Builders of small routers and engravers need a slotted table panel. It must hold work, vices and stops anywhere along its slots and leave no fixing screw heads on the working face. They already own T-slot nuts in two sizes. Size 10 nuts hold the work; size 6 nuts hold fences and chip guards along the two long edges. Their fixtures follow a 45 mm grid, which must continue across panels laid side by side.

The panel lies on two cross members, each 40 mm wide, at 140 mm centres. These can be drilled wherever the panel needs it. Both faces sit flush with 15 mm boards alongside. It works indoors among chips, coolant and neutral cleaner. Users want to close idle top slots with a strip that does not stand proud.

The maker is a metal-cutting shop. Its cuts hold 0.3 mm, and it has no surface treatment of its own.

| Item | Target or limit |
| --- | --- |
| Volume | 5,000 a year |
| Cost | 12 euros each, tooling spread over the first year |
| Thickness | 15 mm |
| Width, length | at most 200 mm, 210 mm |
| Length tolerance | ±0.5 mm |
| Mass | at most 750 g |
| Size 10 nuts, M4 to M8, 10 mm wide | mouth 10.0 to 10.4 mm; shoulder 6 mm below the face; room 20 mm wide, 13 mm deep, may taper at 45° near the bottom |
| Size 6 nuts, M3 to M5, 10.7 x 6 mm; blocks to 11.5 mm wide | mouth 6.0 to 6.4 mm; shoulder 1.5 mm in; 5.5 mm deep, same taper |
| Pull on one size 10 nut, any top slot | 3,500 N, no yielding |
| Pull on one size 6 nut | 800 N, no yielding |
| Sag under 500 N at mid-span | at most 0.1 mm |

The designer's answer:

**Thirteen millimetres of slot in fifteen of panel**

The nuts and the boards alongside settle most of the depth before I draw anything. A size 10 nut needs 13 mm from the face, and the panel is 15 mm thick, so about 2 mm remains under each slot. That thin floor is also part of the opposite face. Everything else has to make the best of it.

I start with the grid. Clamping lines sit 45 mm apart, and the spacing must survive a joint between panels, so the outer slots belong half a pitch from the edge. The width is then a whole number of pitches. Four give 180 mm, inside the 200 mm limit; five would need 225 mm. The front slots lie at 22.5, 67.5, 112.5 and 157.5 mm from one edge. Three slots at 45, 90 and 135 mm would also fit, but two butted panels would then have a 90 mm gap across the joint.

The panel must be fixed from below. Counterbored screws through the top are simple, but they put heads on the working face. Slots in the back take the same size 10 nuts and let the fixings slide to suit the cross members. They cannot lie behind the front slots, because two 13 mm slots need 26 mm of depth. Midway between them they fit: the centres are 22.5 mm apart and each chamber is 20 mm wide, which leaves a 2.5 mm web. Three back slots at 45, 90 and 135 mm give six such webs. The metal runs from face to face like a corrugation, stiff along the slots and softer across them, so the cross members must run under the full width.

For length, the cross members span 140 + 40 = 180 mm over their outer sides. I take 190 mm, which leaves 5 mm over at each end.

**Material and stiffness**

Solid, the section has a second moment of 180 × 15³ / 12 = 50,600 mm⁴. The slots take it down to about 32,000 mm⁴. In aluminium, 500 N at mid-span gives 500 × 140³ / (48 × 69,000 × 32,000) = 0.013 mm of beam bending. A plastic of 3,000 MPa would sag 0.30 mm, three times the limit. Steel is stiff enough, but the metal area is about 1,227 mm², so a 190 mm length would weigh 1.8 kg against a limit of 750 g. Aluminium gives about 630 g.

I choose 6063-T6. It extrudes well into thin sections, takes a good anodised film and yields at no less than 170 MPa.

**The face slots**

The mouth is 10.2 mm, which leaves room for the film and for die tolerance within the 10.0 to 10.4 mm band. The lips are 6 mm thick. Each overhangs (20 − 10.2) / 2 = 4.9 mm and carries half the pull, 1,750 N. If the nut bore only at the lip's tip, and only 10 mm of lip worked, the root would see 1,750 × 4.9 / (10 × 6² / 6) = 143 MPa. That is under yield, and the real bearing lies further back.

Below the lips the chamber is 20 mm wide, so a hammer nut dropped through the mouth turns a quarter and stops against the side walls. The walls then close in at 45° to a 13.5 mm floor. The slope puts metal where floor and wall meet, and I round both its ends at R1.5 because the bending concentrates there.

The floor is 2 mm thick at its feet and dishes to 1.7 mm beside a low central crown. A shallow V in the crown starts a drill on the centre line. The crown backs the V, so the floor there is no thinner than the 1.7 mm beside it.

Each mouth has a step 12 mm wide and 1.5 mm deep for a flush cover strip. The ledge is only 0.9 mm a side, and its rounded corners leave about 0.1 mm of flat, so the strip needs rounded edges too.

**The edges**

The size 6 blocks are up to 11.5 mm wide. A 12 mm chamber gives them 0.25 mm a side and leaves (15 − 12) / 2 = 1.5 mm of wall above and below. An 11 mm chamber would leave 2 mm walls but shut out the widest blocks, so I accept the thinner wall. The nut's shoulder height fixes the lips at 1.5 mm as well. The lip roots get R0.6, which thickens the turn inside the panel's R1.5 outer corner. Between the bottom of an edge slot and the outer front chamber there is still about 7 mm of metal.

**From bar to panel**

But for four screw holes, the shape is the same at every point along its length, so the choice is between milling plate and extruding bar. Milling would turn (2,700 − 1,227) / 2,700 = 55% of the plate into chips, and each of nine undercut slots needs its own passes. At 5,000 a year and 12 euros that is the wrong way to spend machine time. Extrusion needs a die, but the year's output is 950 m of panel to carry its cost.

I keep the section open, with no closed void, so a flat die without a mandrel makes it. The steel tongue that forms each slot must not be too slender. A face slot has about 195 mm² of area behind a 10.2 mm mouth, a ratio of 195 / 10.2² = 1.9, below the usual limit of 3. The slopes in the edge slots also have R1.5 at both ends; the remaining corners are R0.4.

The shop has no surface treatment, so the extruder blasts and anodises whole 6 m bars. The open slots let the bath drain. The shop then saws. Thirty-one lengths use 5,890 mm of a bar and leave 110 mm for kerfs. The cut ends stay bare, which neutral cleaner allows but coolant may not, and are brushed free of burrs because hands meet them. A saw good to 0.3 mm meets the ±0.5 mm tolerance without milling the ends. Last, the shop drills and taps four M4 holes in the back of each length; these stay bare too.

The anodised bar is the only thing bought in for the panel. To install it, the user clears the slots, slides nuts or blocks into the back slots while the ends are free, lays the panel on the cross members and starts the screws from below, both in the nuts and in the four tapped holes. Further panels are butted and levelled, the slots are aligned, and the screws are tightened from the middle outward. Work clamps go on last.

**The outer slots are the weak place**

An inner front slot has a web on each side that carries the pull down to the back lips. I estimate 125 MPa in the web at 3,500 N.

An outer front slot has a web on one side only. On the other is the edge strip, joined to the rest by the floor alone. Suppose that strip is left free. Half the pull acts about 7.5 mm beyond the slot's centre, and the 1.7 mm section lies 2.8 mm from the centre on the web side. Even with the full 190 mm of floor sharing the load, the stress is 1,750 × 10.3 / (190 × 1.7² / 6) = 197 MPa. That is over yield, and I expect the edge to spring up 0.6 to 0.7 mm. A flat 2 mm floor, the thickest that the nut and the boards allow, would still see about 190 MPa near its foot on the web side.

So screws from below, through both cross members, hold each edge strip down. Their four M4 holes are 12 mm deep in the back, 9 mm from the long edges and 140 mm apart. The strip is 7 mm wide there, which leaves 1.5 mm of metal beside the outer front chamber and 1.2 mm beside the groove of the edge slot. With the nut at mid-length, I estimate about 460 N at each screw. The two act 16.3 mm from the thin section and leave it 1,750 × 10.3 − 2 × 460 × 16.3 = 3,030 N·mm, which is 33 MPa when the full floor shares it. Close to the nut I estimate a local peak near 143 MPa, still under yield.

Clamps on top could hold the strip as well, but they would take up working face and find no way down where another panel butts on. The screws clear the face and work at joints too, though their holes add shop time to each panel. They should reach 8 mm into the panel, and 5 mm holes in the cross members leave 0.5 mm a side for aligning it. If they are left out, I rate an outer slot at 1,700 N at mid-length; near the ends less floor shares the load, and it holds less.

The edge slots are also short of margin. Half of 800 N acts about 1.8 mm from the lip root. Spread over some 9.6 mm of lip, it gives 400 × 1.8 / (9.6 × 1.5² / 6) = 200 MPa. The root yields locally, though I expect less than 0.001 mm of lasting set. I rate repeated pulls at 400 N. To carry the full 800 N the bar must change before release to a stronger alloy, such as 6082-T6, which yields at no less than 250 MPa. It is harder to press into 1.5 mm walls and will cost more, so the extruder has to confirm the section and a sample has to prove the lips. The model that follows still has the bar in 6063-T6.

**Against the brief**

- Volume: not shown; 5,000 panels need 162 bars, but the shop has yet to time the sawing and 20,000 tapped holes.
- Cost: not costed. The flat die, treatment of whole bars and plain sawn ends serve it; the stronger alloy and the holes in the edge strips work against it. Bar, die and shop time must be priced against the 12 euros before release.
- Thickness, width and length: width and length are met, at 180 and 190 mm against 200 and 210 mm. The thickness is drawn at 15 mm; how flush the faces sit with the boards depends on the bar's thickness and flatness tolerances, which the extruder has to state.
- Length tolerance: met, at 0.3 mm.
- Mass: met. I declare 642 g, from 3.38 kg a metre, slightly above the nominal section's 630 g.
- Grid across joints: met, at 22.5 + 22.5 = 45 mm.
- No fixing heads on the working face: met; the back slots and the edge strips are all held from below.
- Flush cover strips: to be tested, since each ledge has so little flat. No strip is in the model yet; its thickness, at most 1.5 mm, and what holds it in the step come first.
- Size 10 nuts: met at nominal size, with a 10.2 mm mouth, 6 mm lips and a chamber 20 mm wide and 13 mm deep. The chamber has nothing to spare for die tolerance, so the extruder must agree to hold its width and depth as minimums.
- Size 6 nuts: met at nominal size, with a 6.2 mm mouth, 1.5 mm lips and a chamber 12 mm wide and 5.5 mm deep; this depth too must be a minimum. Blocks 11.5 mm wide: missed if their edges are square, because they meet the R0.6 roots before they seat; with the upper edges broken by 0.6 mm they fit. The buyer has yet to say which kind is in use; for square ones the root radius must come down to 0.25 mm.
- 3,500 N in any top slot: to be tested, at mid-length and near the ends. The two outer slots need the screws in their edge strips, which bring the estimated peak to 143 MPa against a yield of 170 MPa; without them they miss it.
- 800 N in an edge slot: missed, by local yielding at the lip roots.
- Sag: to be tested. Local bending adds to the beam figure; I estimate 0.07 mm even with support at the ends only.
- Coolant and neutral cleaner: the cleaner suits both film and bare metal. Coolant is open, since water-mixed kinds are often alkaline enough to stain bare aluminium; the buyer must name it, and a sawn and tapped sample must stand in it.

design.py (build123d, millimetres) builds the pieces and their assembly, and ends with product, the parts list, where each made piece names the folder of its shop programs. Its other words: bodies: what moves as one, the first standing still; order: each copy with the way it comes from, and how far; stands: false if it is held, hung or bolted down; mounted: what a wall, door or bench holds; part_of: the larger machine; yearly: how many are made in a year; spec: the ratings, loads, sizes and flows of such a product.

FILE: design.py
"""Slotted aluminium panel profile 15 x 180: a cut length of extrusion with nine T-slots."""
from build123d import *


WIDTH = 180
THICK = 15
LENGTH = 190
CORNER_R = 1.5  # the four outer corners
HAUNCH_R = 1.5  # both ends of a chamber's slope, where floors and walls bend most
BLEND_R = 0.4  # every other corner of the section but the roots of the edge lips

PITCH = 45  # half a pitch at each edge, so butted panels keep the grid
FRONT_SLOTS = 4
BACK_SLOTS = FRONT_SLOTS - 1  # midway between the front slots

REBATE_W, REBATE_D = 12, 1.5  # step in the mouth of a face slot, for a flush cover strip
CROWN_W, CROWN_H = 5.6, 0.3  # low rib on the floor of a face slot, which backs the groove
GROOVE_W, GROOVE_D = 1.4, 0.3  # V that starts a drill on the centre line of a slot

# Blind holes in the back, tapped M4, for screws that hold the edge strips down to the cross members
MEMBER_PITCH = 140
SCREW_CORE, SCREW_DEPTH = 3.3, 12
SCREW_INSET = 9  # from a long edge: between the edge slot and the outer front slot

# Depths run from the outer face; the chamber narrows at 45 degrees to the floor; root is the radius under a lip.
# Slot B10, nuts M4 to M8; the floor dishes toward the rib, so that the crest lies at the full depth
FACE_SLOT = dict(mouth=10.2, lip=6, depth=13, chamber=20, floor=13.5, root=BLEND_R, dish=CROWN_H)
# Slot B6, nuts M3 to M5 and blocks to 11.5 wide
EDGE_SLOT = dict(mouth=6.2, lip=1.5, depth=5.5, chamber=12, floor=7.5, root=0.6, dish=0)

KG_A_METRE = 3.38
# Rated newtons of one size 10 hammer nut. An outer front slot needs its edge strip screwed to the cross members
# for this pull: left free, the strip springs up 0.7 and the floor starts to yield
FACE_PULL = 3500
# The same for size 6. The lip roots yield locally, but the lips keep under 0.01 of set at 1.5 times this pull
EDGE_PULL = 800


def t_slot(mouth, lip, depth, chamber, floor, root, dish):
    """Section of a T-slot that opens at y = 0 and runs in along +y."""
    slope = (chamber - floor) / 2
    with BuildSketch() as slot:
        with BuildLine():
            Polyline((0, 0), (mouth / 2, 0), (mouth / 2, lip), (chamber / 2, lip), (chamber / 2, depth - slope),
                     (floor / 2, depth), (CROWN_W / 2, depth + dish), (0, depth + dish))
            mirror(about=Plane.YZ)
        make_face()
        wall_feet, floor_ends = slot.vertices().group_by(Axis.Y)[2:4]
        fillet(wall_feet + floor_ends, HAUNCH_R)
        left, *_, right = slot.vertices().group_by(Axis.Y)[1].sort_by(Axis.X)
        fillet([left, right], root)
    return slot.sketch


def groove(depth):
    """Section of the centre groove in a floor at that depth."""
    with BuildSketch() as vee:
        Polygon((-GROOVE_W / 2, depth), (GROOVE_W / 2, depth), (0, depth + GROOVE_D), align=None)
    return vee.sketch


def face_slot():
    """Slot B10 with its rebated mouth and its crowned, grooved floor."""
    crest = FACE_SLOT["depth"]
    foot = crest + CROWN_H
    with BuildSketch() as slot:
        add(t_slot(**FACE_SLOT))
        Rectangle(REBATE_W, REBATE_D, align=(Align.CENTER, Align.MIN))
        with BuildLine():
            crown = ThreePointArc((-CROWN_W / 2, foot), (0, crest), (CROWN_W / 2, foot))
            Line(crown @ 1, crown @ 0)
        make_face(mode=Mode.SUBTRACT)
        add(groove(crest))
    return slot.sketch


def edge_slot():
    """Slot B6 with its grooved floor."""
    with BuildSketch() as slot:
        add(t_slot(**EDGE_SLOT))
        add(groove(EDGE_SLOT["depth"]))
    return slot.sketch


def sharp_corners(outline):
    """The vertices at which an outline changes direction."""
    sides = list(outline.order_edges())
    kinks = [a @ 1 for a, b in zip(sides, sides[1:] + sides[:1]) if (a % 1).get_angle(b % 0) > 1]
    return [v for v in outline.vertices() if Vector(v) in kinks]


def make_panel_profile():
    """The extrusion along +y, from the middle of one sawn end; its front faces +x."""
    with BuildPart() as panel:
        with BuildSketch(Plane.XZ) as section:
            RectangleRounded(THICK, WIDTH, CORNER_R)
            with Locations((THICK / 2, 0)), GridLocations(0, PITCH, 1, FRONT_SLOTS):
                add(face_slot(), rotation=90, mode=Mode.SUBTRACT)
            # Crown and groove of the back slots are those of the front ones
            with Locations((-THICK / 2, 0)), GridLocations(0, PITCH, 1, BACK_SLOTS):
                add(face_slot(), rotation=-90, mode=Mode.SUBTRACT)
            with PolarLocations(WIDTH / 2, 2, start_angle=90):
                add(edge_slot(), rotation=90, mode=Mode.SUBTRACT)
            fillet(sharp_corners(section.wire()), BLEND_R)
        extrude(amount=LENGTH, dir=(0, 1, 0))
        with BuildSketch(Plane.YZ.offset(-THICK / 2)):
            with Locations((LENGTH / 2, 0)), GridLocations(MEMBER_PITCH, WIDTH - 2 * SCREW_INSET, 2, 2):
                Circle(SCREW_CORE / 2)
        extrude(amount=SCREW_DEPTH, mode=Mode.SUBTRACT)
    return panel.part


if __name__ == "__main__":
    assembly = Compound(children=[
        Location((0, 0, WIDTH / 2)) * make_panel_profile(),  # Panel profile-1
    ])

PANEL = "Panel profile-1"
FRONT_Z = [(i + 0.5) * PITCH for i in range(FRONT_SLOTS)]
BACK_Z = [(i + 1) * PITCH for i in range(BACK_SLOTS)]
product = {
    "name": "Slotted aluminium panel profile 15 x 180",
    "yearly": 5000,
    "pieces": {
        # 6060 or its near equal 6063, blasted and anodised as a long bar, then sawn, drilled and tapped:
        # the ends and the holes stay bare.
        "Panel profile": {"folder": "panel_profile", "material": "aluminium 6063-T6", "finish": "anodised aluminium"},
    },
    "bodies": {"panel": [PANEL]},
    "order": [{"put": [PANEL]}],
    "stands": False,
    "mounted": [PANEL],
    "part_of": "CNC router",
    "spec": {
        "size": [THICK, LENGTH, WIDTH],
        "grams": round(KG_A_METRE * LENGTH),
        "mates": [
            *[[PANEL, "slot B10", [THICK / 2, LENGTH / 2, z], [0, 1, 0]] for z in FRONT_Z],
            *[[PANEL, "slot B10", [-THICK / 2, LENGTH / 2, z], [0, 1, 0]] for z in BACK_Z],
            *[[PANEL, "slot B6", [0, LENGTH / 2, z], [0, 1, 0]] for z in (0, WIDTH)],
        ],
        "loads": [
            *[{"on": PANEL, "newtons": FACE_PULL, "way": [1, 0, 0],  # an inner and an outer slot
               "at": [THICK / 2 - FACE_SLOT["lip"], LENGTH / 2, z]} for z in FRONT_Z[-2:]],
            {"on": PANEL, "newtons": EDGE_PULL, "way": [0, 0, 1],
             "at": [0, LENGTH / 2, WIDTH - EDGE_SLOT["lip"]]},
        ],
    },
}
